Hi, a university robotics lab wants a tabletop robot that its students can program to walk and to roll. Picture four upright blocks side by side: lined up they walk, fanned out they make a wheel and roll. It's for gait exercises and open days, and it carries nothing but itself. We'd build about five a year.

It has to stand in a locker that is 300 mm each way, without being taken apart. A student should lift it with one hand, so aim for under a kilo. Switched on, it must stand by itself, step over a 10 mm cable lying on the table, and roll at least 2 m either way from the power supply, indoors on a dry bench. It comes down hard when it rolls, so reckon with twice its own weight on a single foot. The lab has 12 V bench supplies that limit at 15 A, with a stop button already fitted. Anything that hangs off the robot will get yanked; allow 40 N.

Our own small 3D-printing shop makes it. There is no money for moulds, and we have nobody to mill or turn parts. Students will do the repairs, so a dead drive must come out with hand tools and go back without breaking anything. On price, aim for the middle: good bought-in parts are fine where they earn their place.

## Design

**What the brief asks of the machine**

The locker limits the standing height and the width over anything that sticks out. I set the mass goal at 990 g. With solid prints the build comes to an estimated 1,173 g, plus 30 g of leads, so I design for 11.8 N of weight and a 23.6 N landing on one foot. Five a year and no moulds mean printed pieces around bought drives and guides.

**Design decisions**

1. **Eight feet close the wheel.** Each pillar has a foot at both ends, and each foot covers 45° of a 125 mm radius circle: 8 x 45° = 360°. With feet at the lower ends only, four gaps of 45° would remain, and the hip line would drop 125 x (1 - cos 22.5°) = 9.5 mm at each. One turn rolls 785 mm. The crown of each foot has an 11 mm flat to stand on.

2. **One rigid leg runs through each pillar.** Separate legs for the two ends would need eight slides and three hips, eleven axes in all. One leg that lengthens at one end as it shortens at the other needs seven. The housing is 200 mm long and the feet begin 115 mm from the hip line, so the stroke is ±15 mm; the controller uses 14.5. With the standing legs centred and the pillar swung 22°, a lifted foot clears the table by 14.5 x cos 22° = 13.4 mm. A 10 mm stroke would give 9.3 mm, less than the cable.

3. **One two-axis servo sits in each pillar.** It measures 36 x 46.5 x 36 mm, with outputs at right angles and 24 mm apart: one turns a hip, the other drives the slide. At full stroke the lower slider comes within 7.8 mm of it, so a second servo won't go below. The space above is needed for plugs. Pillar 1's hip output is spare.

4. **Rack and pinion, not a screw.** At 61 rpm a screw of 8 mm lead moves 8 mm/s, and a lift would take almost 2 s. A 14-tooth pinion of module 1.75 gives 78 mm/s. Twelve teeth would put the root at 8.75 mm radius, inside the outer edge of the pinion's screw holes at 9.2 mm.

5. **Steel guides carry the leg.** Housing and sliders are printed upright, so their layer ridges lie across the travel and would rub. Each pillar has two 7 mm rails with carriages 174 mm apart. The eight guides weigh 177 g, most of the overshoot on mass. They let the leg run freely, but the miss stays open until the lab answers. Two pillars have them on one side and two on the other, for balance.

6. **The hip is a thin sandwich.** Pillars stand 54.8 mm apart with a 2.8 mm gap. A printed hub joins one servo's horn to the next pillar's cover. A 53 mm acetal ring, 2.5 mm thick, limits tilt: it touches at 0.3/26.5 = 0.65°, while fully extended feet would touch at 2.8/140 = 1.15°.

7. **The hip's lead coils inside.** A loop outside would be sheared between the pillars. The three cores, 3.9 mm wide together, lie in a dish round the hub, in a room 5.8 mm deep, as a flat spiral 264 mm long. Both ends are tied, so the solder joints don't flex. A steel pin stops the hip at 155°, beyond the controller's 150°.

8. **A tether, not a battery.** A battery adds to a mass that is already over. Three metres of lead leave slack at 2 m. A printed clamp takes the pull before it reaches the socket.

9. **Covers close the windows.** Open windows would let a finger into the gear mesh. On each narrow face one printed cover, 1.6 mm thick, lies over both windows. Its slits are 4 mm wide: too narrow for a finger, but they let out the servos' heat. Three screws hold it, so pinions and plugs can still come out. Pillar 1's front still has an open hole of 46 x 21.5 mm, through which a finger reaches the racks; it needs a cover too.

**What each axis needs and gets**

- **Three hips.** With the weight on two feet, each at the edge of its sole: 5.9 N x 48 mm = 0.28 N m. On one foot: 0.57 N m for a moment, and 23.6 N x 48 mm = 1.13 N m in a landing. With the legs fully out the lever grows to 58 mm: two feet ask for 5.9 N x 58 mm = 0.34 N m, so that stance can't be held for long and the controller must not rest in it, and a landing asks for 23.6 N x 58 mm = 1.37 N m. The servo gives 0.3 N m steadily and 1.5 N m stalled, through its own 257:1 gears. Its output bearing carries the joint. At stall each of four dowels takes 1.5/(4 x 0.008) = 47 N.
- **Four slides.** The need is 23.6 N. The pinion gives 0.3/0.01225 = 24.5 N steadily and 122 N stalled. At stall the mesh pushes the rack back with 122.4 x tan 20° = 45 N, which a greased pad on the cover takes. The guides are rated at 0.98 kN.

**Materials and making**

- **Housings:** ABS, printed on end, with supports under the heads of openings. The servos let go at 70 °C, where PLA would already soften. Walls are mostly 0.9 to 1 mm, and 2 mm at the mouths.
- **Sliders:** ABS, printed on their floors; gabled windows and gussets need no support.
- **Racks:** ABS, printed lying down, so the pull runs along the layers. The driven one is solid wherever the pinion runs.
- **Feet:** ABS, printed flat side down, with a sole at least 1.6 mm thick over webs. Each rib of the tread is one printed layer.
- **Pinions:** solid PETG, with drilled dowel holes.
- **Hubs, covers, tether bracket and clamp:** solid ABS; dowel holes are drilled. The bracket is printed on its floor, so it bends along the layers.
- **Thrust rings:** laser-cut acetal sheet.
- **Controller board:** FR4, etched and soldered.
- **Bought:** servos, guides, keyed plugs, fuses, ties, screws, dowels and heat-set inserts.

**Power and leads**

Seven stalled axes draw 7 x 1.4 = 9.8 A, within the supply's 15 A. That is 1.4 times the main fuse's rating, which it must bear for the seconds until the servos let go. A short loads the slow 7 A main fuse to 2.1 times its rating, and each pillar's 3 A fuse to five times. The trunk passes from pillar to pillar and branches to each servo, so no servo carries another's current.

**Assembly**

1. Melt in the inserts. Tie pillar 4's lead into its housing, slide in the servo, and fit the board, its cover, the ledge screws that hold the servo's rear to the cover, and the plugs.
2. Prepare a hip cover with stop pin, lead, hub and dowels, and screw it to housing 3. Add the ring, wind the spiral, and drive the hip screws through the housing's empty horn hole.
3. Fit that pillar's servo, ledge screws and plugs; repeat for pillars 2 and 1.
4. Screw the rails to the sliders and both racks to one slider. Push the sliders in from opposite ends until the carriages meet their stops, then screw on the carriages and the other ends of the racks.
5. Insert the pinions through the windows, then fit feet, window covers and tether.

For repair, take off the window covers, pinion and feet, free the racks and carriages, draw the leg, unplug the leads and undo the ledge screws. Pillar 1's servo then has its front screws in the open. For any other, do the same on the pillar in front of it, as the hip between them must part. With that hip turned 42° either way, the cover screws show two at a time, and that hip parts by itself. Undoing its four hip screws then bares the next servo's front screws.

**Check against the brief**

- **Locker, 300 mm: met.** Height is 250 mm with legs centred and 280 mm at worst; width is 246 mm over the tether clamp; depth is 96 mm lined up and at most 280 mm fanned out.
- **Under a kilo: missed.** About 1,173 g, plus 30 g of leads. Even without the guides' 177 g it would still be 26 g over, so I ask the lab: would about 1.2 kg still do for one hand?
- **Students can program it: not shown.** The tether has a data core, but the controller's software still has to be worked out.
- **Stands by itself: to be tested.** The servos' centres hang 12 mm below the hip line, which helps. There are no brakes, so it slumps when power goes.
- **Steps over 10 mm: to be tested.** A lifted foot clears 13.4 mm with the standing legs centred, but at a 22° swing its curved sole lands close under the hip line. To set it down past the cable takes a wider swing. The model's walk has neither: its standing legs are drawn in by up to 9.4 mm, which leaves 5.1 mm, so it must be rewritten.
- **Rolls 2 m each way: to be tested.** The tether is long enough, but it twists once a turn, 2.5 times over that distance; its life is to be tested. On one foot alone the robot tips sideways, as its middle lies 56 mm beyond an end pillar's foot and 1.4 mm beyond an inner one's. The leg it stands on must draw in, by 9.5 mm for a level hip line, to set down that foot's neighbours on the wheel; the model has no such gait yet.
- **Landing at twice the weight: to be tested.** For a moment the slides' 122 N covers it; their steady 24.5 N is too close to 23.6 N on an estimated weight. The hips need up to 1.37 N m, just under their 1.5 N m stall torque, so the gait must land no leg extended, which leaves 1.13 N m.
- **40 N yank: to be tested.** Along the lead the bracket sees about 6 MPa. Whether the clamp's jaws hold the cores at 40 N isn't shown; a pull test must settle their gap. Across it the full 40 N comes only if someone holds the robot. Behind the socket that bends the bracket with 40 x 15 = 600 N mm, which gives about 16 MPa with its 4 mm floor; a 1.6 mm floor would see 60 MPa and break. At the cover it makes 40 x 30 = 1,200 N mm. The four screws stand in two rows, and the cover's ledges back the flange 14.4 mm above the lower row, so a screw there takes 1,200/(2 x 14.4) = 42 N, and the rib behind it sees about 25 MPa. With the lower row alone, each screw would take over 100 N.
- **12 V and 15 A: met,** at 9.8 A with every used axis stalled.
- **Repair with hand tools: met.** Screws, plugs and push-fit dowels hold the drives, and the leads stay tied. It is slow, as all but pillar 1's servo need two legs drawn.
- **No moulds, milling or turning: met.**
- **Middle price: not costed.** Bought parts and printing hours must be priced before release.

Weak spots: at a stalled slide I estimate 12 to 15 MPa at the ledge screws and the sliders' foot bosses, so zeros must be taught at low torque. The pillars close like shears, and a foot closes on its housing with up to 122 N. Students must keep their hands off while it is live. That alone won't protect a finger: the controller must hold the torque of hips and slides down whenever pillars or feet close, whatever a student's program asks; how far has to be tested on a dummy finger, and may slow the gaits. Whether what is left still carries the robot as it walks and rolls is to be tested too. So is whether the servos stay below 70 °C behind the window covers.

**Closing pillars and feet**

The limit on their torque still has to be worked out, and the model that follows doesn't have it. It holds up the release, as this fault can hurt a student.

design.py (build123d, millimetres) builds the pieces and their assembly, and ends with product, the parts list, where each made piece names the folder of its shop programs. Its other words: bodies: what moves as one, the first standing still; joins: how the copies of a body hold; joints: a tree, each at 0 in the pose drawn; stops: copies that meet at the end of a range; couples: gears, screws, belts and cables; cables: drawn only; order: each copy with the way it comes from, and how far; show: about six seconds of the product at work; yearly: how many are made in a year; spec: the ratings, loads, sizes and flows of such a product; drives: what moves each axis; tools: tool points with their payload; balances: it walks, flies, swims or balances. Part 1 of 3:

FILE: design.py
"""A walking and rolling robot of four telescoping pillars on one hip line.

A pillar's own frame: X along the hip line, Y across the depth, Z along the pillar.
Its two-axis servo turns the pillar in front of it and, by pinion and rack, slides the
leg that runs through it and carries a foot at each end.
"""
import math

from build123d import *


# Fits of the printed pieces
PLAY = 0.3  # on a pilot's diameter
SEAT_PLAY = 0.2  # beside a bought part
LEAD_IN, WIDE_LEAD_IN = 0.4, 0.8
THIN_T, RIB_T = 0.9, 1.6  # two beads, and four
M2_CLEAR, M25_CLEAR, M3_CLEAR = 2.4, 2.8, 3.4
M2_CBORE_D = 4.2
M2_CSK_D, M2_CSK_HEAD = 4.7, 4.48  # ISO 10642
SUNK = (M2_CSK_D - M2_CSK_HEAD) / 2
M2_INSERT, M3_INSERT, INSERT_L, SHORT_INSERT_L = 3, 4, 4, 3  # heat-set inserts: holes and lengths
INSERT_HOLE_L = 5.5
DOWEL_D, DOWEL_PLAY = 1.5, 0.4  # ISO 2338 m6, a push fit in horn, hub and cover, and shut in at both ends

# Two-axis bus servo, Dynamixel 2XL430 size
SERVO_SIDE = 36
SERVO_NOSE = 11.25  # from each axis to the end next to it
AXIS_OFFSET = 24  # from the hip axis to the slide axis
SERVO_FRONT = -22
SERVO_BACK = SERVO_FRONT + SERVO_SIDE
SERVO_MID = SERVO_FRONT + SERVO_SIDE / 2
SERVO_TOP, SERVO_BOTTOM = SERVO_NOSE, -AXIS_OFFSET - SERVO_NOSE
SERVO_SCREW_PITCH, SERVO_SCREW_Z = 31, -23
SERVO_SCREW_Y = (SERVO_SCREW_PITCH / 2, -SERVO_SCREW_PITCH / 2)
SERVO_THREAD_L = 6
TOP_SCREW_X, TOP_THREAD_L = 10, 7  # two more threads in its top
HORN_D, HORN_T, HORN_PROUD = 20.5, 4, 2
HORN_BOSS_D, HORN_BOSS_H = 8, 2
HORN_PCD, HORN_BUSH_D, HORN_SINK, HORN_PIN_L = 16, 3.2, 1.8, 3
HORN_MARK_R, HORN_MARKS = 5.5, (-30, 90)
HORN_FACE = SERVO_FRONT - HORN_PROUD
SERVO_SHIFT = HORN_PROUD + HORN_BOSS_H + SEAT_PLAY  # it goes along the housing so far behind its seat
STALL_TORQUE, STEADY_TORQUE, FREE_RPM = 1.5, 0.3, 61  # the steady torque is a fifth of stall
BUS_X, BUS_Y = -8, -12  # its bus socket; a spare one lies opposite
PLUG_W, PLUG_T, PLUG_H, PLUG_DEPTH, PLUG_KEY, POLE_PITCH = 8.5, 2.8, 6.5, 4.5, (4, 1), 2.5  # JST EH, 3 poles
PLUG_GRIP = 0.04  # the friction lock of a plug

# Miniature guide MGN7C
RAIL_L, RAIL_W, RAIL_H, RAIL_WAIST = 55, 7, 4.8, 5.8
RAIL_PITCH, RAIL_HOLES, RAIL_HOLE, RAIL_HEAD, RAIL_SINK = 15, 4, 2.4, 4.2, 2.3
GUIDE_H, CARRIAGE_GAP, CARRIAGE_W, CARRIAGE_L, CARRIAGE_BLOCK = 8, 1.5, 17, 22.5, 13.5
CARRIAGE_ALONG, CARRIAGE_ACROSS, CARRIAGE_THREAD_L = 8, 12, 2.5

# Foot: an eighth of the rolling circle
WHEEL_R = 125
FOOT_ANGLE = 45
FOOT_T = 10
FOOT_CHORD = 2 * WHEEL_R * math.sin(math.radians(FOOT_ANGLE / 2))
FOOT_SCREW_PITCH, FOOT_CSK_D, FOOT_CBORE_D, FOOT_CBORE_L = 20, 9, 6.2, 4
TREAD_RIBS, TREAD_STEP, CROWN_HALF = 21, 0.25, 5.5  # the crown is flat, and the robot stands on it
GROOVE_W, GROOVE_SLOPE = 1.6, 0.25  # the widest groove
FOOT_ROOF, FOOT_FLOOR, FOOT_BOSS_D = 1.6, 0.5, 9.6  # the roof is the least under a groove
FOOT_VENT = (38, 40)
SOCKET_SLOT = 0.3  # the spigots' sockets are slots along their line of centres, as a printed pitch scatters
FOOT_BAY = 10  # the widest bridge from web to web
WEB_EYE, WEB_EYE_Z, WEB_EYES = 5, 4, (8, 15)  # holes in the webs, where the slider stands under them
LEG_HALF = WHEEL_R - FOOT_T

# Housing
HOUSING_W, HOUSING_D, HOUSING_L = 52, 62, 200
FRONT, BACK, SIDE = -HOUSING_W / 2, HOUSING_W / 2, HOUSING_D / 2
WALL = 1
BELT_HALF = 42  # beyond the windows only the wall with the guides is thicker than two beads
MOUTH_WALL, MOUTH_L = 2, 1.2
WINDOW_W, WINDOW_L, WINDOW_R, WINDOW_Z = 38, 29, 5, 24.5
GRILLE_T, GRILLE_RIM, GRILLE_STRAP, GRILLE_SLIT, GRILLE_BAR = 1.6, 1.5, 8, (13, 4), 2  # the windows' covers, with slits too narrow for a finger
GRILLE_SCREW_Z, GRILLE_SEAT, GRILLE_BOSS = (-45, 0, 45), 3.4, 3  # their screws, and the bosses for these inside the wall
HORN_HOLE_D = 21.5
OPENING_R, OPENING_W, OPENING_Z = 29.5, 46, 8
SERVO_CBORE_D, SERVO_CBORE_L = 5.6, 1.5
CARRIAGE_Z, CARRIAGE_CBORE_D, CARRIAGE_CBORE_L = 87, 4.4, 0.5
CARRIAGE_PAD_W, CARRIAGE_PAD_L, SHOULDER_H = 20, 14, 0.8
CARRIAGE_STOP_W, CARRIAGE_STOP_H = 7, 2
LUG_T = 6  # the cover's screws end 0.9 inside these lugs
GUARD_GAP, GUIDE_X, GUIDE_Z = 0.5, 16, 43  # fins and lugs stand round the racks, which can't leave their way
SEAT_D, CHEEK_H, CHEEK_Z = 8.6, 3, (-27, -19)  # the servo's seat
CHEEK_Y = SERVO_SIDE / 2 + SEAT_PLAY
STROKE = LEG_HALF - HOUSING_L / 2  # each way, until a foot meets the mouth

# Slider
SLIDER_W, SLIDER_D, SLIDER_L = 41, 43, 57
SLIDER_FLOOR, FLOOR_RIM, FLOOR_BRACE, FLOOR_BEAM = 1, 2.5, 2, 14
GABLE_HALF, SIDE_GABLE_HALF, GABLE_Z = 10, 18, (2, 25)  # windows in the part that never leaves the housing
CORNER_POST, SPINE_POST = 2.5, 5.5  # what the wider windows leave, on the side without racks
CHANNEL_DEPTH = 1
SPINE_W, SPINE_T, LIP_H = 6, 3.4, 3
RAIL_SCREWS = [n * RAIL_PITCH for n in (-1.5, 0.5, 1.5)]  # from the rail's middle; the hole left out never leaves the housing
SPIGOT_D, SPIGOT_H, BOSS_L, BOSS_CONE_L = 7.4, 2, 6.5, 3.5
EAR_T, EAR_X, EAR_Y, GUSSET_L = 4, 9, 27, 22
WEB_H, WEB_TOP_W, BRIDGE_L = 8, 6.5, 9
RAIL_SEAT = SLIDER_D / 2 - CHANNEL_DEPTH
RAIL_MID = (SLIDER_FLOOR + SLIDER_L) / 2  # the rail's cut ends stay clear of lip and foot
SLIDER_Z = LEG_HALF - SLIDER_L

# Pinion and rack
MODULE, PINION_TEETH, PRESSURE_ANGLE, BACKLASH = 1.75, 14, 20, 0.3  # the backlash comes off the pinion
PROFILE_SHIFT = 0.3 * MODULE  # against undercut
PITCH_R = MODULE * PINION_TEETH / 2
TIP_R = PITCH_R + 0.6 * MODULE + PROFILE_SHIFT  # stub teeth, which pass the window
ROOT_R = PITCH_R - 1.3 * MODULE + PROFILE_SHIFT
TOOTH_PITCH = math.pi * MODULE
FIRST_TOOTH = 90 / PINION_TEETH  # degrees from a screw: none of the four lies under the middle of a gap
PINION_W, PINION_CBORE_L = 7.4, 0.5
PINION_Y = SERVO_SIDE / 2 + HORN_PROUD
RACK_TEETH, RACK_W, IDLE_RACK_W, RACK_OUT = 19, 7.2, 6.5, PINION_Y + PINION_W
RACK_LINE, RACK_BACK = SERVO_MID + PITCH_R + PROFILE_SHIFT, BACK - LUG_T - GUARD_GAP
RACK_ROOT, ROOT_FILLET = RACK_LINE + 0.9 * MODULE, 1
RACK_END, TENON_W = 6.5, 2.2
RELIEF_Z, RELIEF_RIM = 8, 2  # the driven rack's pocket begins 13 beyond the last tooth that ever meshes
RACK_SCREW_X, RACK_SCREW_Y = 16.5, 24
PINION_DOWEL_L, PINION_DOWEL_HOLE = 8, 1.6  # the pinion slips over its dowels
PINION_DOWEL_DEPTH = PINION_DOWEL_L - HORN_PIN_L + DOWEL_PLAY

# Hip
RING_T, RING_D, RING_BORE = 2.5, 53, 49.4
END_PLAY = 0.3  # a printed running fit: the ring touches at 0.65 degrees of tilt, feet would at 1.3
HIP_GAP = RING_T + END_PLAY
PILLAR_PITCH = HOUSING_W + HIP_GAP
HUB_D, PILOT_D, HUB_PILOT_H, CENTRE_HOLE_D = HORN_HOLE_D - 0.5, 8, 2, 4
HUB_T = HIP_GAP + HORN_FACE - FRONT
HIP_DOWEL_L = 12
COVER_DOWEL_DEPTH = HIP_DOWEL_L - HORN_PIN_L - HUB_T + DOWEL_PLAY
DISH_R, DISH_FLOOR, RIM_H = 23.5, SERVO_FRONT - WALL, 2  # the room round the hub in which a hip's lead is coiled
HIP_RANGE, HIP_STOP = 150, 155  # the controller's limit, and the hard stop
STOP_PIN_D, STOP_PIN_L, STOP_PIN_GRIP, STOP_R, STOP_H = 3, 8, 0.05, 29.3, HIP_GAP - 0.5

# Covers, flush in the housings' back faces
COVER_SCREW_Y, COVER_SCREW_Z, COVER_EDGE = 26, (-30, 24.5), 3.5  # clear of the next pillar with the hip at 42 degrees, two each way
COVER_SCREWS = [(way * COVER_SCREW_Y, z) for z in COVER_SCREW_Z for way in (1, -1)]
COVER_W, COVER_L, COVER_MID = 2 * (COVER_SCREW_Y + COVER_EDGE), COVER_SCREW_Z[1] - COVER_SCREW_Z[0] + 2 * COVER_EDGE, sum(COVER_SCREW_Z) / 2
COVER_SKIN, COVER_EAR_T = 0.8, 2.4
COVER_T = 5
KEY_AT, KEY_SIZE = (14, COVER_MID - COVER_L / 2), (8, 4)  # a tab of the housing in a notch: a cover fits one way only
FRAME_H = BACK - SERVO_BACK - SERVO_SHIFT
YOKE_H, YOKE_L = BACK - RACK_BACK - PLAY, 5  # a greased pad behind the mesh takes the pinion's side force off the rack
LEDGE_T, LEDGE_X, LEDGE_FOOT = 3, 5.5, 3  # the ledge from which the servo's rear hangs
LEDGE_PAD_T, LEDGE_PAD_Y = 4.2, 11.5  # it is thicker under the screws
HIP_WALL, BEAM_Z, PIN_BOSS_D = 5.8, (-6, 4), 6.4
GUSSET_T = 3  # beside the lead's way, where the hub's moment goes to the ledge

# Connectors and leads
MR30_W, MR30_T, MR30_PITCH, MR30_PIN_D, MR30_PIN_L = 12.8, 5.4, 3.5, 1.5, 3  # AMASS MR30, 3 poles, 15 A
MR30_SOCKET_L, MR30_PLUG_L, MR30_NOSE_L = 8, 13, 6
TRUNK_X, TRUNK_Z = 12, SERVO_TOP + LEDGE_T + MR30_T / 2  # the back of the trunk's socket, on the ledge
PASS_W, PASS_T, PASS_R = MR30_W + 1, 6.5, 1.5  # a hole that passes a plug
PASS_Z = HUB_D / 2 - SEAT_PLAY  # the lower edge of that in a hip cover
TRUNK_D, WIRE_D, TETHER_D = 1.3, 1.4, 2.3  # fine-stranded wire: FEP of 0.5 mm2, silicone of 0.34 and 0.82 mm2
TIE_W, TIE_T, TIE_HEAD = 2.5, 1, (4.5, 3.6, 4.5)
LEAD_TIE_AT, LOOP_TIE_AT = (-16, CHEEK_Y + PASS_T - TRUNK_D / 2, 0), (-15, -24, 13)
SOCKET_TIE_X = TRUNK_X - MR30_SOCKET_L / 2 + 0.5
FUSE_D, FUSE_L, FUSE_WIRE_D, FUSE_TIE_X = 4.5, 11, 0.6, 6.5  # an axial fuse in its sleeve, on the back of a trunk plug
FUSE_Z = (MR30_T + FUSE_D) / 2
# A hip's lead is a flat spiral like a clock spring. Each end lies behind a keeper, and is tied beyond it
SPIRAL_L, SPIRAL_TURNS = 264, 2.5  # from keeper to keeper; the turns with the pillars parallel
LEAD_GAP, BEND_R = TRUNK_D + PLAY, 5 * TRUNK_D  # behind a keeper; the fixed bends, where the cores are parted
OUTER_R, DISH_KEEPER = DISH_R - TRUNK_D / 2, (116, 135)  # along the dish's wall; degrees round the dish
KEEPER_Z, KEEPER_R, KEEPER_END = 13, 11.1, 45  # the inside of the hub's keeper: its top, its radius, degrees to its tip
TONGUE_W, TONGUE_ROOT, TONGUE_L, HUB_TIE_Z = 4, 11, 6.4, 3.8  # it goes on through the cover as a tongue, with a waist for the tie
TONGUE_LEAD_Z = KEEPER_Z - SEAT_PLAY / 2 - TRUNK_D / 2
# The leads' ways: point, heading, and the step from core to core; no free length reaches a pinion
TRUNK_LOOP = (
    ((-18.5, 7.5, 18), (-0.2, 0.9, 0.4), (1.4, 1.1, 0.8)),
    ((-13.5, 20.5, 24.5), (0.9, 0.8, -0.2), (1.1, -0.9, 0.7)),
    ((-4, 24.5, 9.5), (-0.2, -0.2, -1), (1.4, 0, -0.3)),
    (LEAD_TIE_AT, (-1, 0, 0), (0, 0, -TRUNK_D)),
)
SERVO_LOOP = (
    ((-18.5, -4, 25.5), (-0.3, -0.6, 0.8), (0.8, 1.1, 1.6)),
    ((-17, -10.5, 30), (0.5, -0.9, 0.2), (1, -0.1, 1.7)),
    ((-10.5, -16.5, 26), (0.7, -0.1, -0.9), (1.1, -1.1, 0.7)),
)
FRONT_LOOP = (
    ((-21.5, -1.5, 15.5), (-0.8, -0.4, -0.6), (1, 1.4, -1.7)),
    ((-24, -12, 10.5), (0.1, -1.1, 0), (0.7, 1, -1.4)),
    ((-23.5, -18.5, 11.5), (0.3, -0.8, 0.2), (0.3, 0, -1.9)),
    (LOOP_TIE_AT, (1, 0, 0), (0, 0, -WIRE_D)),
    ((-5, -24.5, 21.5), (0.1, 0, 1), (1.9, -0.5, 0.3)),
    ((-6, -19, 28.5), (-0.3, 0.9, 0.2), (1.7, -0.6, 0.3)),
    ((-8.5, -12.5, 25.5), (-0.3, 0.6, -1), (1.7, -0.5, 0.2)),
)

# Controller board
BOARD_W, BOARD_Y, BOARD_T, BOARD_R = 35, (-22, 10.5), 1.6, 2
NECK_W, NECK_END, NECK_RELIEF = 13, TRUNK_Z + 5, 1.5  # it reaches up between the ledges to the trunk's socket
BOARD_HOLES, BOARD_HOLE_D, PIN_HOLE_D = ((-13.5, 6.5), (13.5, 6.5)), 2.2, 1.8
BOARD_STANDOFF, POST_D, REST_L = 6, 6.5, 2.5
SUPPLY_AMPS, MAIN_FUSE_AMPS, BRANCH_FUSE_AMPS = 15, 7, 3

# The tether's clamp, on the hip line outside the board cover
SOCKET_BACK = MR30_PLUG_L - BOARD_STANDOFF + MR30_SOCKET_L  # how far the tether's socket stands out
BRACKET_HOLES, FLANGE_W, FLANGE_T, FLANGE_TOP = ((-12.5, 1), (12.5, 1), (-12.5, 12.5), (12.5, 12.5)), 31, 3, 16.5  # the upper two in the cover's ledges
BRACKET_FLOOR_T = 4  # for a pull of 40 N across the lead
JAW_AT, JAW_W, JAW_L, JAW_FLARE = SOCKET_BACK + MR30_NOSE_L + 1, 20, 8, 2  # the socket is laid in between inlet and jaw
JAW_GAP, GROOVE_ACROSS = 1.9, 3 * TETHER_D + 0.5  # the cores are squeezed by a sixth
CLAMP_T, CLAMP_SCREW_PITCH = 3, 13.6
COIL_AT, COIL_R, COIL_TURNS, COIL_PITCH = (-145, 215), 50, 8, TETHER_D + SEAT_PLAY  # 3 m in all; what is spare lies coiled on the table

LEAN = (44.5, 135.5, 91, 1)  # parallel to pillar 4, all servos hang below the hip line
SHIFT = (0.5, 1.5, -1.5, 4.5)
RAIL_SIDE = (-1, 1, 1, -1)  # the narrow face behind which the guides lie; two on each side balance the robot
DIAGONAL = (-1, 1, 1, 1)  # which two of a carriage's four holes have screws
SLOPE = 1.7
HIP_HEIGHT = (WHEEL_R - SHIFT[3]) * math.cos(math.radians(SLOPE)) - (1.5 * PILLAR_PITCH - BACK) * math.sin(math.radians(SLOPE))

UP = (Align.CENTER, Align.CENTER, Align.MIN)
DOWN = (Align.CENTER, Align.CENTER, Align.MAX)


def prism(plane, points, start, end, mode=Mode.ADD):
    """A polygon on the plane, drawn out along its normal from start to end."""
    with BuildSketch(plane.offset(start)) as outline:
        with BuildLine():
            Polyline(*points, close=True)
        make_face()
    extrude(outline.sketch, amount=end - start, dir=plane.z_dir, mode=mode)


FRONT_WALL = Plane((FRONT, 0, 0), (0, -1, 0), (-1, 0, 0))
BACK_WALL = Plane.YZ.offset(BACK)


def tube(side):
    """What the housings share: mouths, windows, the guides' seats on this side, the servo's seat and the cover's opening."""
    pad, inside, inner, rear = RAIL_SEAT + GUIDE_H, SIDE - WALL, FRONT + WALL, BACK - WALL
    with BuildPart() as room:
        with Locations((0, side * (THIN_T - WALL) / 2, 0)):
            Box(HOUSING_W - 2 * THIN_T, HOUSING_D - WALL - THIN_T, HOUSING_L - 2 * MOUTH_L)
        chamfer(room.edges().filter_by(Axis.Z, reverse=True), MOUTH_WALL - WALL)
        Box(HOUSING_W, HOUSING_D, 2 * BELT_HALF, mode=Mode.SUBTRACT)
        Box(HOUSING_W - 2 * WALL, HOUSING_D - 2 * WALL, 2 * BELT_HALF)
    with BuildPart() as seat:  # a carriage's pad, with a shoulder on each side and a stop at the inner end, on a rib across the wall
        low, high, ramp = CARRIAGE_Z - CARRIAGE_PAD_L / 2, CARRIAGE_Z + CARRIAGE_PAD_L / 2, inside - pad
        stop, rib = CARRIAGE_Z - CARRIAGE_L / 2, RACK_OUT + GUARD_GAP
        prism(Plane.YZ, [(inside, low - ramp), (pad, low), (pad, high), (inside, high + ramp)], -CARRIAGE_PAD_W / 2, CARRIAGE_PAD_W / 2)
        for way in (1, -1):
            prism(Plane.YZ, [(inside, stop), (pad - SHOULDER_H, stop), (pad - SHOULDER_H, high), (inside, HOUSING_L / 2 - MOUTH_L)], way * (CARRIAGE_W / 2 + SEAT_PLAY), way * CARRIAGE_PAD_W / 2)
        prism(Plane.YZ, [(inside, stop), (rib, stop), (rib, stop - THIN_T), (inside, stop - THIN_T - 1)], FRONT, BACK)
        prism(Plane.YZ, [(inside, stop), (pad - CARRIAGE_STOP_H, stop), (pad - CARRIAGE_STOP_H, stop - THIN_T), (inside, stop - THIN_T - CARRIAGE_STOP_H - ramp)], -CARRIAGE_STOP_W / 2, CARRIAGE_STOP_W / 2)
    with BuildPart() as housing:
        Box(HOUSING_W, HOUSING_D, HOUSING_L)
        Box(HOUSING_W - 2 * MOUTH_WALL, HOUSING_D - 2 * MOUTH_WALL, HOUSING_L, mode=Mode.SUBTRACT)
        ends = housing.faces().filter_by(Plane.XY)
        chamfer([edge for face in ends for edge in face.inner_wires()[0].edges()], LEAD_IN)
        add(room.part, mode=Mode.SUBTRACT)
        for end in (0, 180):
            add(seat.part, rotation=(0, end, 90 - 90 * side))
        for way in (1, -1):
            # fins that lead the racks to the far slider
            fin, run = RACK_OUT + GUARD_GAP, SIDE - RACK_OUT
            for z in (GUIDE_Z, -GUIDE_Z):
                prism(Plane.YZ, [(way * SIDE, z - run), (way * fin, z - GUARD_GAP), (way * fin, z + GUARD_GAP), (way * SIDE, z + run)], GUIDE_X, GUIDE_X + RIB_T)
            # bosses for the window cover's screws, clear of rail and racks
            boss = SIDE - GRILLE_SEAT
            for z in GRILLE_SCREW_Z:
                prism(Plane.YZ, [(way * SIDE, z - GRILLE_BOSS - GRILLE_SEAT), (way * boss, z - GRILLE_BOSS), (way * boss, z + GRILLE_BOSS), (way * SIDE, z + GRILLE_BOSS + GRILLE_SEAT)], -GRILLE_BOSS, GRILLE_BOSS)
            # the servo's front seat: a boss and a cheek on each side
            with Locations(Plane.YZ.offset(inner)), Locations((way * SERVO_SCREW_PITCH / 2, SERVO_SCREW_Z)):
                Cone(SEAT_D / 2 + 1, SEAT_D / 2, SERVO_FRONT - inner, align=UP)
            lip = SERVO_FRONT + CHEEK_H
            prism(Plane.XZ, [(inner, CHEEK_Z[0] - lip + inner), (lip, CHEEK_Z[0]), (lip, CHEEK_Z[1]), (inner, CHEEK_Z[1])], way * CHEEK_Y, way * (CHEEK_Y + RIB_T))
            prism(Plane.XY, [(lip, way * CHEEK_Y), (lip, way * (CHEEK_Y + WIDE_LEAD_IN)), (lip - WIDE_LEAD_IN, way * CHEEK_Y)], SERVO_BOTTOM, 0, Mode.SUBTRACT)
        # back face: the cover's opening, with a lug in each corner and the key
        deep, lug = BACK - LUG_T, COVER_EDGE - PLAY
        for y, z in COVER_SCREWS:
            out, way = math.copysign(1, z), math.copysign(1, y)
            prism(Plane.XZ, [(rear, z - out * lug), (deep, z - out * lug), (deep, z + out * COVER_EDGE), (rear, z + out * (COVER_EDGE + LUG_T - WALL))], y - way * lug, way * inside)
        with Locations(BACK_WALL):
            with Locations((0, COVER_MID)):
                Box(COVER_W + 2 * PLAY, COVER_L + 2 * PLAY, COVER_EAR_T, align=DOWN, mode=Mode.SUBTRACT)
            with Locations(*COVER_SCREWS):
                Hole(M2_INSERT / 2, LUG_T + LEAD_IN)
        with BuildSketch(BACK_WALL):
            with Locations((0, COVER_MID)):
                Rectangle(COVER_W + 2 * (PLAY + LEAD_IN), COVER_L + 2 * (PLAY + LEAD_IN))
        extrude(amount=-LEAD_IN, taper=45, mode=Mode.SUBTRACT)
        with Locations(BACK_WALL), Locations(KEY_AT):
            Box(*KEY_SIZE, WALL, align=DOWN)
        # narrow faces: windows and carriage holes
        faces = {-1: Plane.XZ.offset(SIDE), 1: Plane.XZ.rotated((0, 0, 180)).offset(SIDE)}
        for face in faces.values():
            with BuildSketch(face):
                with Locations((0, WINDOW_Z), (0, -WINDOW_Z)):
                    RectangleRounded(WINDOW_W, WINDOW_L, WINDOW_R)
            extrude(amount=-MOUTH_WALL, mode=Mode.SUBTRACT)
            with Locations(face), Locations(*[(0, z) for z in GRILLE_SCREW_Z]):
                Hole(M2_INSERT / 2, GRILLE_SEAT)
        with Locations(faces[side]), Locations((0, CARRIAGE_Z), (0, -CARRIAGE_Z)), GridLocations(CARRIAGE_ACROSS, CARRIAGE_ALONG, 2, 2):
            CounterBoreHole(M2_CLEAR / 2, CARRIAGE_CBORE_D / 2, CARRIAGE_CBORE_L, SIDE - pad)
    return housing.part


def servo_holes():
    """For the horn and the two screws in a housing's front."""
    with Locations(FRONT_WALL):
        Hole(HORN_HOLE_D / 2, SERVO_FRONT - FRONT)
        with Locations(*[(y, SERVO_SCREW_Z) for y in SERVO_SCREW_Y]):
            CounterBoreHole(M25_CLEAR / 2, SERVO_CBORE_D / 2, SERVO_CBORE_L, SERVO_FRONT - FRONT)
    with Locations(Plane.YZ.offset(SERVO_FRONT)):
        Cone(HORN_HOLE_D / 2 - LEAD_IN, HORN_HOLE_D / 2 + LEAD_IN, 2 * LEAD_IN, align=DOWN, mode=Mode.SUBTRACT)


def tie_lug(x, y, z, d):
    """A fin on the front wall, with a slot for the tie that holds three cores of diameter d along X at this place."""
    way, half = math.copysign(1, y), 1.5 * d
    near, tip, under = y + way * d / 2, x + TIE_W, z - half - 2 * TIE_T - RIB_T
    prism(Plane.XZ, [(FRONT + WALL, z + half), (tip, z + half), (tip, under), (FRONT + WALL, under - tip + FRONT + WALL)], -near, -near - way * RIB_T)
    with Locations((x, near + way * RIB_T / 2, z - half)):
        Box(TIE_W + PLAY, RIB_T, TIE_T + PLAY, align=DOWN, mode=Mode.SUBTRACT)


def make_housing(side=RAIL_SIDE[1]):
    """Pillars 2 and 3. The front is dished round the horn for the hip's lead; the dish's rim centres the thrust ring"""
    rim, seat = DISH_R + WALL, SERVO_FRONT - FRONT - WALL
    with BuildPart() as housing:
        add(tube(side))
        with BuildSketch(Plane.XY):
            Polygon((FRONT - RIM_H, 0), (SERVO_FRONT, 0), (SERVO_FRONT, rim), (FRONT + WALL, rim + seat), (FRONT, rim + seat), (FRONT, rim), (FRONT - RIM_H + LEAD_IN, rim), (FRONT - RIM_H, rim - LEAD_IN), align=None)
        revolve(axis=Axis.X)
        with Locations(Plane.YZ.offset(DISH_FLOOR)):
            Cylinder(DISH_R, DISH_FLOOR - FRONT + RIM_H, align=DOWN, mode=Mode.SUBTRACT)
        # the block that the cover's pin meets, before the lead is taut
        half = 180 - HIP_STOP - math.degrees(math.asin(STOP_PIN_D / 2 / STOP_R))
        with BuildSketch(Plane.XZ.rotated((-half, 0, 0))):
            with Locations((FRONT, STOP_R)):
                Rectangle(STOP_H, STOP_PIN_D, align=(Align.MAX, Align.CENTER))
        revolve(axis=Axis.X, revolution_arc=2 * half)
        # the lead's way in, beside the servo, and the keeper that holds it along the wall
        with BuildSketch(Plane.YZ.offset(SERVO_FRONT)):
            with Locations((CHEEK_Y + PASS_T / 2, -TRUNK_D)):
                RectangleRounded(PASS_T, PASS_W, PASS_R)
        extrude(amount=FRONT - SERVO_FRONT - RIM_H, mode=Mode.SUBTRACT)
        with BuildSketch(Plane.YZ.offset(DISH_FLOOR)):
            with BuildLine(mode=Mode.PRIVATE) as middle:
                CenterArc((0, 0), DISH_R - LEAD_GAP - WALL / 2, 90 - DISH_KEEPER[1], DISH_KEEPER[1] - DISH_KEEPER[0])
            SlotArc(middle.edge(), WALL)
        extrude(amount=FRONT - RIM_H - DISH_FLOOR)
        tie_lug(*LEAD_TIE_AT, TRUNK_D)
        servo_holes()
    return housing.part


def make_rear_housing():
    """Pillar 4, with its guides behind the other narrow face."""
    return make_housing(RAIL_SIDE[3])


def make_front_housing():
    """Pillar 1, whose hip horn is spare and shows in the opening."""
    inner = FRONT + WALL
    with BuildPart() as housing:
        add(tube(RAIL_SIDE[0]))
        with Locations(Plane.YZ.offset(inner)):
            Cone(HORN_HOLE_D / 2 + 2 * MOUTH_WALL, HORN_HOLE_D / 2 + WALL, SERVO_FRONT - inner, align=UP)
        for y in SERVO_SCREW_Y:  # a rib along each side of the servo's front
            prism(Plane.XZ, [(inner, SERVO_BOTTOM - CHEEK_H), (SERVO_FRONT, SERVO_BOTTOM), (SERVO_FRONT, OPENING_Z - CHEEK_H), (inner, OPENING_Z)], y - RIB_T / 2, y + RIB_T / 2)
        with BuildSketch(FRONT_WALL):
            Circle(OPENING_R)
            with Locations((0, OPENING_Z)):
                Rectangle(OPENING_W, OPENING_R, align=(Align.CENTER, Align.MIN), mode=Mode.INTERSECT)
        extrude(amount=FRONT - SERVO_FRONT, mode=Mode.SUBTRACT)
        tie_lug(*LOOP_TIE_AT, WIRE_D)
        servo_holes()
    return housing.part


def make_window_cover():
    """It lies with z = 0 on a narrow face of a housing, over both windows, with Y along the pillar."""
    with BuildPart() as cover:
        with BuildSketch():
            with Locations((0, WINDOW_Z), (0, -WINDOW_Z)):
                Rectangle(WINDOW_W + 2 * GRILLE_RIM, WINDOW_L + 2 * GRILLE_RIM)
            SlotOverall(2 * GRILLE_SCREW_Z[-1] + GRILLE_STRAP, GRILLE_STRAP, rotation=90)
            with Locations((0, WINDOW_Z), (0, -WINDOW_Z)), GridLocations(GRILLE_SLIT[1] + GRILLE_BAR, GRILLE_SLIT[0] + GRILLE_BAR, 6, 2):
                SlotOverall(*GRILLE_SLIT, rotation=90, mode=Mode.SUBTRACT)
            with Locations(*[(0, z) for z in GRILLE_SCREW_Z]):
                Circle(M2_CLEAR / 2, mode=Mode.SUBTRACT)
        extrude(amount=GRILLE_T)
    return cover.part


def make_slider():
    """A box that stands on its floor, with the rail on its -Y face, the racks on its +X side and the foot on its open end."""
    half_w, half_d = SLIDER_W / 2, SLIDER_D / 2
    boss_z = SLIDER_L + SPIGOT_H - BOSS_L
    with BuildPart() as ear:  # between two gussets, of which the outer one goes on from the broad wall; a rack's tenon enters its notch
        notch = RACK_ROOT + TENON_W + SEAT_PLAY
        prism(Plane.XZ, [(EAR_X, 0), (half_w, 0), (half_w, EAR_T), (EAR_X, EAR_T)], half_d, EAR_Y)
        for start, end in ((notch, notch + THIN_T), (half_w - RIB_T, half_w)):
            prism(Plane.YZ, [(-half_d, EAR_T), (-EAR_Y, EAR_T), (-EAR_Y, EAR_T + 1), (-half_d, GUSSET_L)], start, end)
        prism(Plane.XZ, [(RACK_ROOT - SEAT_PLAY - LEAD_IN, 0), (notch + LEAD_IN, 0), (notch, LEAD_IN), (notch, EAR_T), (RACK_ROOT - SEAT_PLAY, EAR_T), (RACK_ROOT - SEAT_PLAY, LEAD_IN)], half_d, EAR_Y, Mode.SUBTRACT)
        with Locations((RACK_SCREW_X, -RACK_SCREW_Y, EAR_T)):
            Hole(M2_CLEAR / 2)
        mirror(about=Plane.XZ)
    with BuildPart() as slider:
        Box(SLIDER_W, SLIDER_D, SLIDER_L, align=UP)
        with Locations((0, 0, SLIDER_FLOOR)):
            Box(SLIDER_W - 2 * THIN_T, SLIDER_D - 2 * THIN_T, SLIDER_L, align=UP, mode=Mode.SUBTRACT)
        with BuildSketch():  # the floor is a rim and two diagonals, which keep the box square
            Rectangle(SLIDER_W - 2 * FLOOR_RIM, SLIDER_D - 2 * FLOOR_RIM)
            for way in (1, -1):
                Rectangle(2 * SLIDER_D, FLOOR_BRACE, rotation=way * math.degrees(math.atan2(half_d, half_w)), mode=Mode.SUBTRACT)
            # behind the spine the rim is a deep beam, against the twist that the pinion's side force gives the box
            Polygon((-half_w, -half_d), (half_w, -half_d), (0, FLOOR_BEAM - half_d), align=None, mode=Mode.SUBTRACT)
        extrude(amount=SLIDER_FLOOR, mode=Mode.SUBTRACT)
        sill, top = GABLE_Z
        prism(Plane.YZ, [(-SIDE_GABLE_HALF, sill), (SIDE_GABLE_HALF, sill), (0, top)], 0, half_w, Mode.SUBTRACT)
        post = CORNER_POST - half_w
        prism(Plane.XZ, [(post, sill), (GABLE_HALF, sill), (0, top), (post, top + post)], 0, -half_d, Mode.SUBTRACT)
        for plane, left, right, wall in ((Plane.YZ, CORNER_POST - half_d, half_d - CORNER_POST, -half_w), (Plane.XZ, post, -SPINE_POST, half_d)):
            eaves = top - (right - left) / 2
            prism(plane, [(left, sill), (right, sill), (right, eaves), ((left + right) / 2, top), (left, eaves)], 0, wall, Mode.SUBTRACT)
        # the rail's spine and channel, and the lip that keeps the carriage on
        with BuildSketch():
            with Locations((0, -half_d)):
                Rectangle(RAIL_W + 2 * (SEAT_PLAY + THIN_T), CHANNEL_DEPTH + THIN_T, align=(Align.CENTER, Align.MIN))
                Rectangle(SPINE_W, CHANNEL_DEPTH + SPINE_T, align=(Align.CENTER, Align.MIN))
        extrude(amount=SLIDER_L)
        flare = RAIL_W / 2 + SEAT_PLAY
        prism(Plane.XY, [(-flare, -RAIL_SEAT), (flare, -RAIL_SEAT), (flare, -half_d + LEAD_IN), (flare + LEAD_IN, -half_d), (-flare - LEAD_IN, -half_d), (-flare, -half_d + LEAD_IN)], 0, SLIDER_L, Mode.SUBTRACT)
        with Locations((0, -RAIL_SEAT, 0)):
            Box(2 * EAR_X, LIP_H, SLIDER_FLOOR, align=(Align.CENTER, Align.MAX, Align.MIN))
        heights = [RAIL_MID + along for along in RAIL_SCREWS]
        with Locations(Plane.XZ.offset(RAIL_SEAT)), Locations(*[(0, z) for z in heights]):
            Hole(M2_INSERT / 2, SPINE_T)
        low, high = heights[0] + SPINE_W / 2, heights[1] - SPINE_W / 2  # between the inner two screws the rail is stiff enough
        prism(Plane.YZ, [(THIN_T - RAIL_SEAT, low), (SPINE_T - RAIL_SEAT, low), (SPINE_T - RAIL_SEAT, high), (THIN_T - RAIL_SEAT, high - SPINE_T + THIN_T)], -SPINE_W / 2, SPINE_W / 2, Mode.SUBTRACT)
        # two bosses, whose spigots locate the foot, in a web from wall to wall
        wall, boss, key, under = half_w - THIN_T, FOOT_SCREW_PITCH / 2, BRIDGE_L / 2, SLIDER_L - WEB_H
        for way in (1, -1):
            prism(Plane.XZ, [(0, SLIDER_L), (0, under), (way * key, under), (way * boss, under + key - boss), (way * boss, SLIDER_L)], -THIN_T / 2, THIN_T / 2)
            prism(Plane.XZ, [(way * boss, SLIDER_L), (way * boss, under + key - boss), (way * wall, under + key - wall), (way * wall, SLIDER_L)], -RIB_T / 2, RIB_T / 2)
            prism(Plane.YZ, [(-WEB_TOP_W / 2, SLIDER_L), (0, SLIDER_L - WEB_TOP_W / 2), (WEB_TOP_W / 2, SLIDER_L)], way * boss, way * wall)
        # a second web ties it to the spine, for the push along the ground
        spine, under = SPINE_T - RAIL_SEAT, boss_z + RIB_T
        prism(Plane.YZ, [(0, SLIDER_L), (0, under), (spine, under + spine), (spine, SLIDER_L)], -THIN_T / 2, THIN_T / 2)
        with Locations((0, 0, boss_z)), GridLocations(FOOT_SCREW_PITCH, 1, 2, 1):
            Cylinder(SPIGOT_D / 2, BOSS_L, align=UP)
            Cone(THIN_T / 4, SPIGOT_D / 2, BOSS_CONE_L, align=DOWN)
        chamfer(slider.edges().group_by(Axis.Z)[-1], LEAD_IN)
        with Locations((0, 0, SLIDER_L + SPIGOT_H)), GridLocations(FOOT_SCREW_PITCH, 1, 2, 1):
            Hole(M3_INSERT / 2, INSERT_HOLE_L)
        add(ear.part)
    return slider.part


def make_mirrored_slider():
    """For the other end of a leg."""
    with BuildPart() as slider:
        add(make_slider())
        mirror(about=Plane.YZ, mode=Mode.REPLACE)
    return slider.part


def rack_bar(width):
    """A solid bar along Z behind the -Y face. Its teeth point to -X; a pointed tenon at each end enters a slider's ear."""
    root, tip = RACK_ROOT, RACK_LINE - MODULE
    at_root, at_tip = (TOOTH_PITCH / 4 + (x - RACK_LINE) * math.tan(math.radians(PRESSURE_ANGLE)) for x in (root, tip))
    tenon, end = root + TENON_W, SLIDER_Z + EAR_T
    with BuildPart() as rack:
        with BuildSketch(Plane.XZ.offset(RACK_OUT - width)) as outline:
            with BuildLine():
                Polyline((root, 0), (root, end - WIDE_LEAD_IN), (root + WIDE_LEAD_IN, end), (tenon - WIDE_LEAD_IN, end), (tenon, end - WIDE_LEAD_IN), (tenon, SLIDER_Z), (RACK_BACK - LEAD_IN, SLIDER_Z), (RACK_BACK, SLIDER_Z - LEAD_IN), (RACK_BACK, 0), close=True)
            make_face()
            mirror(about=Plane.XZ)
            with GridLocations(1, TOOTH_PITCH, 1, RACK_TEETH):
                Polygon((root, at_root), (tip, at_tip), (tip, -at_tip), (root, -at_root), align=None)
            fillet(outline.vertices().group_by(Axis.X)[1].filter_by_position(Axis.Y, -SLIDER_Z, SLIDER_Z), ROOT_FILLET)
        extrude(amount=width)
        for way in (1, -1):
            with Locations(Plane((RACK_SCREW_X, -RACK_SCREW_Y, way * SLIDER_Z), z_dir=(0, 0, way))):
                Cylinder(M2_INSERT / 2, INSERT_HOLE_L, align=DOWN, mode=Mode.SUBTRACT)
        # the tenons clear the slider's wall, and ride up on it
        wall = -SLIDER_D / 2 - SEAT_PLAY
        for way in (1, -1):
            prism(Plane.YZ, [(0, way * SLIDER_Z), (wall, way * SLIDER_Z), (wall, way * (end - RIB_T)), (wall - RIB_T, way * end), (0, way * end)], root, RACK_BACK, Mode.SUBTRACT)
    return rack.part


def make_rack():
    """The driven one, solid wherever the pinion runs."""
    with BuildPart() as rack:
        add(rack_bar(RACK_W))
        with BuildSketch(Plane.XZ.offset(RACK_OUT - RIB_T)):
            with Locations(((RACK_ROOT + RACK_BACK) / 2, (RELIEF_Z + SLIDER_Z - RACK_END) / 2)):
                SlotOverall(SLIDER_Z - RACK_END - RELIEF_Z, RACK_BACK - RACK_ROOT - 2 * RELIEF_RIM, rotation=90)
        extrude(amount=RIB_T - RACK_W, mode=Mode.SUBTRACT)
    return rack.part


def make_idle_rack():
    """Behind the other narrow face. It meets no pinion and only ties the sliders, so it is hollowed to an angle from behind"""
    with BuildPart() as rack:
        add(rack_bar(IDLE_RACK_W))
        with Locations((RACK_ROOT + THIN_T, WALL - RACK_OUT, 0)):
            Box(RACK_BACK - RACK_ROOT, IDLE_RACK_W, 2 * (SLIDER_Z - RACK_END), align=(Align.MIN, Align.MIN, Align.CENTER), mode=Mode.SUBTRACT)
    return rack.part


def make_foot():
    """Flat side on z = 0; the sole is curved about the hip line, but for the flat of its crown."""
    centre = FOOT_T - math.sqrt(WHEEL_R ** 2 - CROWN_HALF ** 2)
    # tread: a groove wherever the sole has dropped by one more printed layer
    angles = [math.acos((FOOT_T - centre - n * TREAD_STEP) / WHEEL_R) for n in range(TREAD_RIBS + 1)]
    widths = [min(GROOVE_W, 0.8 * WHEEL_R * (following - angle)) for angle, following in zip(angles, angles[1:])]
    grooves = [(angle, width, GROOVE_SLOPE * width / 2) for angle, width in zip(angles, widths)]
    bottoms = [((WHEEL_R - depth) * math.sin(angle), centre + (WHEEL_R - depth) * math.cos(angle)) for angle, _, depth in grooves]

    def reach(z):
        """How far the core goes at this height: it keeps a roof's thickness from the sole and from each groove."""
        return min([math.sqrt((WHEEL_R - FOOT_ROOF) ** 2 - (z - centre) ** 2)] + [y - math.sqrt(FOOT_ROOF ** 2 - (low - z) ** 2) for y, low in bottoms if abs(low - z) < FOOT_ROOF])

    with BuildPart() as core:
        with BuildSketch(Plane.YZ):  # its roof goes in flat steps of one layer, which print as bridges from web to web
            with Locations((0, FOOT_FLOOR)):
                for layers in range(2, int((FOOT_T - FOOT_ROOF - FOOT_FLOOR) / TREAD_STEP) + 1):
                    Rectangle(2 * reach(FOOT_FLOOR + layers * TREAD_STEP), layers * TREAD_STEP, align=(Align.CENTER, Align.MIN))
        extrude(amount=HOUSING_W / 2 - THIN_T, both=True)
        Box(*FOOT_VENT, FOOT_FLOOR, align=UP)  # open to the slider's inside
        with BuildSketch(Plane.YZ) as web:
            Rectangle(FOOT_CHORD, FOOT_T, align=(Align.CENTER, Align.MIN))
            with Locations(*[(way * y, WEB_EYE_Z) for y in WEB_EYES for way in (1, -1)]):
                RegularPolygon(WEB_EYE / 2, 4, mode=Mode.SUBTRACT)
        for x in ((FOOT_BAY + THIN_T) / 2, HOUSING_W / 2 - FOOT_BAY - 1.5 * THIN_T):
            for way in (1, -1):
                extrude(Pos(way * x, 0, 0) * web.sketch, amount=THIN_T / 2, both=True, mode=Mode.SUBTRACT)
        Box(HOUSING_W, THIN_T, FOOT_T, align=UP, mode=Mode.SUBTRACT)
        with BuildSketch() as bosses, GridLocations(FOOT_SCREW_PITCH, 1, 2, 1):
            SlotCenterToCenter(SOCKET_SLOT, FOOT_BOSS_D)
        extrude(bosses.sketch, amount=FOOT_T, mode=Mode.SUBTRACT)
    with BuildPart() as foot:
        with BuildSketch(Plane.YZ):
            with Locations((0, centre)):
                Circle(WHEEL_R)
            Rectangle(FOOT_CHORD, FOOT_T, align=(Align.CENTER, Align.MIN), mode=Mode.INTERSECT)
            for angle, width, depth in grooves:
                with Locations(*[Pos(0, centre) * Rot(0, 0, way * math.degrees(angle)) * Pos(0, WHEEL_R) for way in (1, -1)]):
                    Polygon((0, -depth), (width, depth), (-width, depth), align=None, mode=Mode.SUBTRACT)
        extrude(amount=HOUSING_W / 2, both=True)
        add(core.part, mode=Mode.SUBTRACT)
        with Locations((0, 0, FOOT_T)), GridLocations(FOOT_SCREW_PITCH, 1, 2, 1):
            CounterBoreHole(M3_CLEAR / 2, FOOT_CBORE_D / 2, FOOT_CBORE_L)
            CounterSinkHole(M3_CLEAR / 2, FOOT_CSK_D / 2, counter_sink_angle=90)
        for flare, depth, taper in ((0, SPIGOT_H, 0), (LEAD_IN, LEAD_IN, 45)):
            with BuildSketch(), GridLocations(FOOT_SCREW_PITCH, 1, 2, 1):
                SlotCenterToCenter(SOCKET_SLOT, SPIGOT_D + PLAY + 2 * flare)
            extrude(amount=depth, taper=taper, mode=Mode.SUBTRACT)
        with GridLocations(FOOT_SCREW_PITCH, 1, 2, 1):
            # a slot, then a square, let the socket's roof bridge round the screw hole
            Box(M3_CLEAR, SPIGOT_D - LEAD_IN, SPIGOT_H + TREAD_STEP, align=UP, mode=Mode.SUBTRACT)
            Box(M3_CLEAR, M3_CLEAR, SPIGOT_H + 2 * TREAD_STEP, align=UP, mode=Mode.SUBTRACT)
    return foot.part


def make_pinion():
    """The horn lies against z = 0; a screw stands on +X."""
    alpha = math.radians(PRESSURE_ANGLE)
    base, tip = PITCH_R * math.cos(alpha), TIP_R

    def flank(r, way, tooth):
        roll = math.acos(base / r)
        half = (TOOTH_PITCH / 4 - BACKLASH / 2 + PROFILE_SHIFT * math.tan(alpha)) / PITCH_R + math.tan(alpha) - alpha - math.tan(roll) + roll
        angle = math.radians(FIRST_TOOTH + 360 * tooth / PINION_TEETH) + way * half
        return r * math.cos(angle), r * math.sin(angle)

    radii = [base + (tip - base) * (i / 4) ** 1.5 for i in range(5)]
    with BuildPart() as pinion:
        with BuildSketch():
            with BuildLine():
                for n in range(PINION_TEETH):
                    for way in (-1, 1):
                        Spline(*[flank(r, way, n) for r in radii])
                    RadiusArc(flank(tip, -1, n), flank(tip, 1, n), -tip)
                    ThreePointArc(flank(base, 1, n), Vector(ROOT_R, 0).rotate(Axis.Z, FIRST_TOOTH + 360 * (n + 0.5) / PINION_TEETH), flank(base, -1, n + 1))
            make_face()
        extrude(amount=PINION_W)
        with BuildSketch(Plane.XZ):  # the teeth are chamfered where they slide into mesh
            Polygon((tip - WIDE_LEAD_IN, 0), (tip + WIDE_LEAD_IN, 0), (tip + WIDE_LEAD_IN, 2 * WIDE_LEAD_IN), align=None)
        revolve(axis=Axis.Z, mode=Mode.SUBTRACT)
        with Locations(Rot(180, 0, 0)):
            CounterSinkHole((HORN_BOSS_D + PLAY) / 2, (HORN_BOSS_D + PLAY) / 2 + LEAD_IN, counter_sink_angle=90)
        with Locations((0, 0, PINION_W)), PolarLocations(HORN_PCD / 2, 4):
            CounterBoreHole(M2_CLEAR / 2, M2_CBORE_D / 2, PINION_CBORE_L)
        with Locations(Rot(180, 0, 0)), PolarLocations(HORN_PCD / 2, 4, 45):
            CounterSinkHole(PINION_DOWEL_HOLE / 2, PINION_DOWEL_HOLE / 2 + LEAD_IN, PINION_DOWEL_DEPTH, 90)
    return pinion.part

def make_hip_hub():
    """The horn lies against z = 0, the hip cover against the shoulder; four dowels through it carry the torque from one to the other.
    The hip's lead comes in under a hooked keeper, and is tied to the keeper's tongue inside the cover."""
    socket, depth, hole, top = (HORN_BOSS_D + PLAY) / 2, HORN_BOSS_H + SEAT_PLAY, CENTRE_HOLE_D / 2, HUB_T + HUB_PILOT_H
    rim, crest, shut, centre = HUB_D / 2, KEEPER_Z + RIB_T, -TONGUE_W / 2 - SEAT_PLAY, Vector(0, KEEPER_Z - KEEPER_R)
    inside, nose, outside = (centre + Vector(0, r).rotate(Axis.Z, -KEEPER_END - ahead) for r, ahead in ((KEEPER_R, 0), (KEEPER_R + RIB_T / 2, 3), (KEEPER_R + RIB_T, 0)))
    with BuildSketch() as keeper:
        with BuildLine():
            Polyline((0, KEEPER_Z), (shut, KEEPER_Z), (shut, 0), (-rim, 0), (-rim, crest - rim))
            RadiusArc((-rim, crest - rim), (0, crest), rim)
            RadiusArc((0, crest), outside, KEEPER_R + RIB_T)
            ThreePointArc(outside, nose, inside)
            RadiusArc(inside, (0, KEEPER_Z), -KEEPER_R)
        make_face()
    with BuildPart() as tongue:
        extrude(keeper.sketch, amount=HUB_T + TONGUE_L, dir=(0, 0, 1))
        waist, tie = TONGUE_W / 2, HUB_T + HUB_TIE_Z
        low, high, tip = tie - (TIE_W + PLAY) / 2, tie + (TIE_W + PLAY) / 2, HUB_T + TONGUE_L
        barb = [(waist, high), (waist + WIDE_LEAD_IN, high + WIDE_LEAD_IN), (waist + LEAD_IN, tip)]
        prism(Plane.XZ, [(TONGUE_ROOT / 2, HUB_T), (waist, low), *barb, (LEAD_IN - waist, tip), (-waist, tip - LEAD_IN), (-waist, low), (-TONGUE_ROOT / 2, HUB_T)], -PASS_Z - 2 * PLAY, -crest - PLAY, Mode.INTERSECT)
        prism(Plane.YZ, [(KEEPER_Z + LEAD_IN, tip), (KEEPER_Z - WIDE_LEAD_IN, tip), (KEEPER_Z - WIDE_LEAD_IN, tip - RIB_T)], -TONGUE_W, TONGUE_W, Mode.SUBTRACT)  # the lead rises past its tip
    with BuildPart() as hub:
        Cylinder(HUB_D / 2, HUB_T, align=UP)
        Cylinder(PILOT_D / 2, top, align=UP)
        chamfer(hub.edges().group_by(Axis.Z)[0] + hub.edges().group_by(Axis.Z)[-1], LEAD_IN)
        extrude(keeper.sketch, amount=HUB_T, dir=(0, 0, 1))
        add(tongue.part)
        with BuildSketch(Plane.XZ):  # the socket for the horn's boss narrows at 45 degrees, to print without support
            Polygon((0, 0), (socket + LEAD_IN, 0), (socket, LEAD_IN), (socket, depth), (hole, depth + socket - hole), (hole, top), (0, top), align=None)
        revolve(axis=Axis.Z, mode=Mode.SUBTRACT)
        with PolarLocations(HORN_PCD / 2, 4):
            Hole(M2_CLEAR / 2)
        with Locations(Rot(180, 0, 0)), PolarLocations(HORN_PCD / 2, 4, 45):
            CounterSinkHole(DOWEL_D / 2, DOWEL_D / 2 + LEAD_IN, HUB_T, 90)
    return hub.part


def make_thrust_ring():
    with BuildPart() as ring:
        with BuildSketch():
            Circle(RING_D / 2)
            Circle(RING_BORE / 2, mode=Mode.SUBTRACT)
        extrude(amount=RING_T)
    return ring.part


def cover_plate():
    """What both covers share: the skin under z = 0, with Y along the pillar, an ear for each screw, the rack's yoke, and two cheeks
    with the ledges that hold the servo's rear, close to where the rack pulls."""
    low, high = COVER_SCREW_Z
    reach, top = BACK - LEDGE_X, SERVO_TOP + LEDGE_PAD_T
    with BuildPart() as plate:
        with Locations((0, COVER_MID)):
            Box(COVER_W, COVER_L, COVER_SKIN, align=DOWN)
        for y, z in COVER_SCREWS:
            with Locations((y - math.copysign(RIB_T, y), z - math.copysign(RIB_T / 2, z))):
                Box(2 * (COVER_EDGE + RIB_T), 2 * COVER_EDGE + RIB_T, COVER_T, align=DOWN)
        for way in (1, -1):
            prism(Plane.YZ, [(low - COVER_EDGE, 0), (low - COVER_EDGE, -COVER_T), (low, -FRAME_H), (SERVO_TOP - LEDGE_FOOT, -reach), (top, -reach), (high + COVER_EDGE, -COVER_T), (high + COVER_EDGE, 0)], way * CHEEK_Y, way * (CHEEK_Y + RIB_T))
            for inner, thick in ((PASS_W / 2, LEDGE_T), (LEDGE_PAD_Y, LEDGE_PAD_T)):
                prism(Plane.XZ, [(way * inner, 0), (way * inner, -reach), (way * CHEEK_Y, -reach), (way * CHEEK_Y, 0)], -SERVO_TOP, -SERVO_TOP - thick)
        near, far = -AXIS_OFFSET - YOKE_L / 2, -AXIS_OFFSET + YOKE_L / 2
        prism(Plane.YZ, [(near, 0), (near, LEAD_IN - YOKE_H), (near + LEAD_IN, -YOKE_H), (far - LEAD_IN, -YOKE_H), (far, LEAD_IN - YOKE_H), (far, 0)], -CHEEK_Y, -RACK_OUT)
        with Locations((0, 0, -COVER_EAR_T)), Locations(*COVER_SCREWS):  # pockets for the housing's lugs
            Box(2 * COVER_EDGE, 2 * COVER_EDGE, COVER_T, align=DOWN, mode=Mode.SUBTRACT)
        chamfer(plate.faces().sort_by(Axis.Z)[-1].edges(), LEAD_IN)
        with Locations(KEY_AT):
            Box(KEY_SIZE[0] + 2 * PLAY, KEY_SIZE[1] + 2 * PLAY, COVER_SKIN, align=DOWN, mode=Mode.SUBTRACT)
        with Locations(*COVER_SCREWS):
            CounterSinkHole(M2_CLEAR / 2, M2_CSK_D / 2, COVER_EAR_T, 90)
        with Locations(*[Plane((y, top, TOP_SCREW_X - BACK), z_dir=(0, 1, 0)) for y in SERVO_SCREW_Y]):
            Hole(M25_CLEAR / 2, LEDGE_PAD_T)
    return plate.part


def make_hip_cover():
    """It is doweled and screwed to the next pillar's horn. Beams lead the hub's moment to the cheeks, and to the servo on its ledge."""
    low, high = COVER_SCREW_Z
    top = SERVO_TOP + LEDGE_T
    with BuildPart() as cover:
        add(cover_plate())
        with BuildSketch():
            with Locations((0, COVER_MID)), GridLocations(PASS_W + RIB_T, 1, 2, 1):
                Rectangle(RIB_T, high - low)
            with Locations(*[(0, z) for z in (low, *BEAM_Z, high)]):
                Rectangle(2 * CHEEK_Y, RIB_T)
            Circle(HUB_D / 2 + WALL)
            with Locations((0, -STOP_R)):
                Circle(PIN_BOSS_D / 2)
        extrude(amount=-FRAME_H)
        # the ledge goes on across the middle; the trunk's socket lies on it, against two gussets
        with Locations((0, SERVO_TOP, TRUNK_X - BACK)):
            Box(PASS_W, LEDGE_T, TRUNK_X - LEDGE_X, align=(Align.CENTER, Align.MIN, Align.MAX))
        for way in (1, -1):
            prism(Plane.YZ, [(high, -FRAME_H), (top + MR30_T, TRUNK_X - BACK), (SERVO_TOP, TRUNK_X - BACK), (SERVO_TOP, -FRAME_H)], way * PASS_W / 2, way * (PASS_W / 2 + RIB_T))
            prism(Plane.YZ, [(top, 0), (top, TRUNK_X - BACK), (SERVO_TOP, TRUNK_X - BACK), (SERVO_TOP, -FRAME_H), (BEAM_Z[1], -FRAME_H), (BEAM_Z[1], 0)], way * PASS_W / 2, way * (PASS_W / 2 + GUSSET_T))
            prism(Plane.XZ, [(way * PASS_W / 2, TRUNK_X - BACK), (way * (MR30_W / 2 - WALL), TRUNK_X - BACK), (way * PASS_W / 2, TRUNK_X - BACK + RIB_T)], -SERVO_TOP, -TRUNK_Z)
        with Locations((0, SERVO_TOP, SOCKET_TIE_X - BACK)):  # the way of its tie
            with Locations((0, 0, (TIE_W + PLAY) / 2)):
                Box(MR30_W + 2 * (TIE_T + PLAY), 2 * (TIE_T + PLAY), TRUNK_X - LEDGE_X, align=DOWN, mode=Mode.SUBTRACT)
            with GridLocations(MR30_W + TIE_T + PLAY, 1, 2, 1):
                Box(TIE_T + PLAY, 2 * LEDGE_T, TIE_W + PLAY, mode=Mode.SUBTRACT)
        # the way in for the socket and the hub's tongue, with its edge broken toward the spiral
        for flare, depth, taper in ((0, FRAME_H, 0), (LEAD_IN, LEAD_IN, 45)):
            with BuildSketch():
                with Locations((0, PASS_Z + PASS_T / 2)):
                    RectangleRounded(PASS_W + 2 * flare, PASS_T + 2 * flare, PASS_R + flare)
            extrude(amount=-depth, taper=taper, mode=Mode.SUBTRACT)
        CounterSinkHole((PILOT_D + PLAY) / 2, (PILOT_D + PLAY) / 2 + LEAD_IN, FRAME_H, 90)
        with Locations(Pos(0, 0, -FRAME_H) * Rot(180, 0, 0)), PolarLocations(HORN_PCD / 2, 4):
            CounterBoreHole(M2_CLEAR / 2, M2_CBORE_D / 2, FRAME_H - HIP_WALL)
        with Locations((0, HORN_PCD / 2, -HIP_WALL)):  # the upper counterbore opens into the lead's way
            Box(M2_CBORE_D, M2_CBORE_D, FRAME_H - HIP_WALL, align=(Align.CENTER, Align.MIN, Align.MAX), mode=Mode.SUBTRACT)
        with PolarLocations(HORN_PCD / 2, 4, 45):
            CounterSinkHole(DOWEL_D / 2, DOWEL_D / 2 + LEAD_IN, COVER_DOWEL_DEPTH, 90)
        with Locations((0, -STOP_R)):
            Hole((STOP_PIN_D - STOP_PIN_GRIP) / 2, STOP_PIN_L - STOP_H)
    return cover.part


def make_board_cover():
    """It carries the board; a sleeve steadies the tether's inlet, and four bosses, on a rib and on the ledges, take the bracket of its clamp."""
    with BuildPart() as cover:
        add(cover_plate())
        for way in (1, -1):  # the ledges' corners clear the radii at the board's neck
            corner = way * PASS_W / 2
            prism(Plane.XY, [(corner, SERVO_TOP), (corner + way * NECK_RELIEF, SERVO_TOP), (corner, SERVO_TOP + NECK_RELIEF)], LEDGE_X - BACK, -COVER_SKIN, Mode.SUBTRACT)
        with Locations((0, BOARD_HOLES[0][1]), *[(0, z) for z in COVER_SCREW_Z]):
            Box(2 * CHEEK_Y, RIB_T, COVER_T - 1, align=DOWN)
        with Locations(*BOARD_HOLES):
            Cylinder(POST_D / 2, BOARD_STANDOFF, align=DOWN)
        for rib, end in zip(COVER_SCREW_Z, (BOARD_Y[0] + REST_L, NECK_END - REST_L)):  # both ends of the board rest on fins
            prism(Plane.YZ, [(rib, 0), (rib, -BOARD_STANDOFF), (end, -BOARD_STANDOFF), (end, 0)], -RIB_T / 2, RIB_T / 2)
        Box(MR30_W + 2 * RIB_T, MR30_T + 2 * RIB_T, COVER_T, align=DOWN)
        with Locations((0, BRACKET_HOLES[0][1])):
            Box(2 * CHEEK_Y, RIB_T, COVER_T, align=DOWN)
        with Locations(*BRACKET_HOLES):
            Cylinder(POST_D / 2, COVER_T, align=DOWN)
            Hole(M2_INSERT / 2, COVER_T)
        with BuildSketch(Plane.XY.offset(-COVER_T)) as mouth:
            Rectangle(MR30_W + 2 * (SEAT_PLAY + LEAD_IN), MR30_T + 2 * (SEAT_PLAY + LEAD_IN))
        extrude(mouth.sketch, amount=LEAD_IN, taper=45, mode=Mode.SUBTRACT)
        Box(MR30_W + 2 * SEAT_PLAY, MR30_T + 2 * SEAT_PLAY, COVER_T, align=DOWN, mode=Mode.SUBTRACT)
        with Locations((0, 0, -BOARD_STANDOFF)), Locations(*BOARD_HOLES):
            Cylinder(M2_INSERT / 2, INSERT_L, align=UP, mode=Mode.SUBTRACT)
    return cover.part
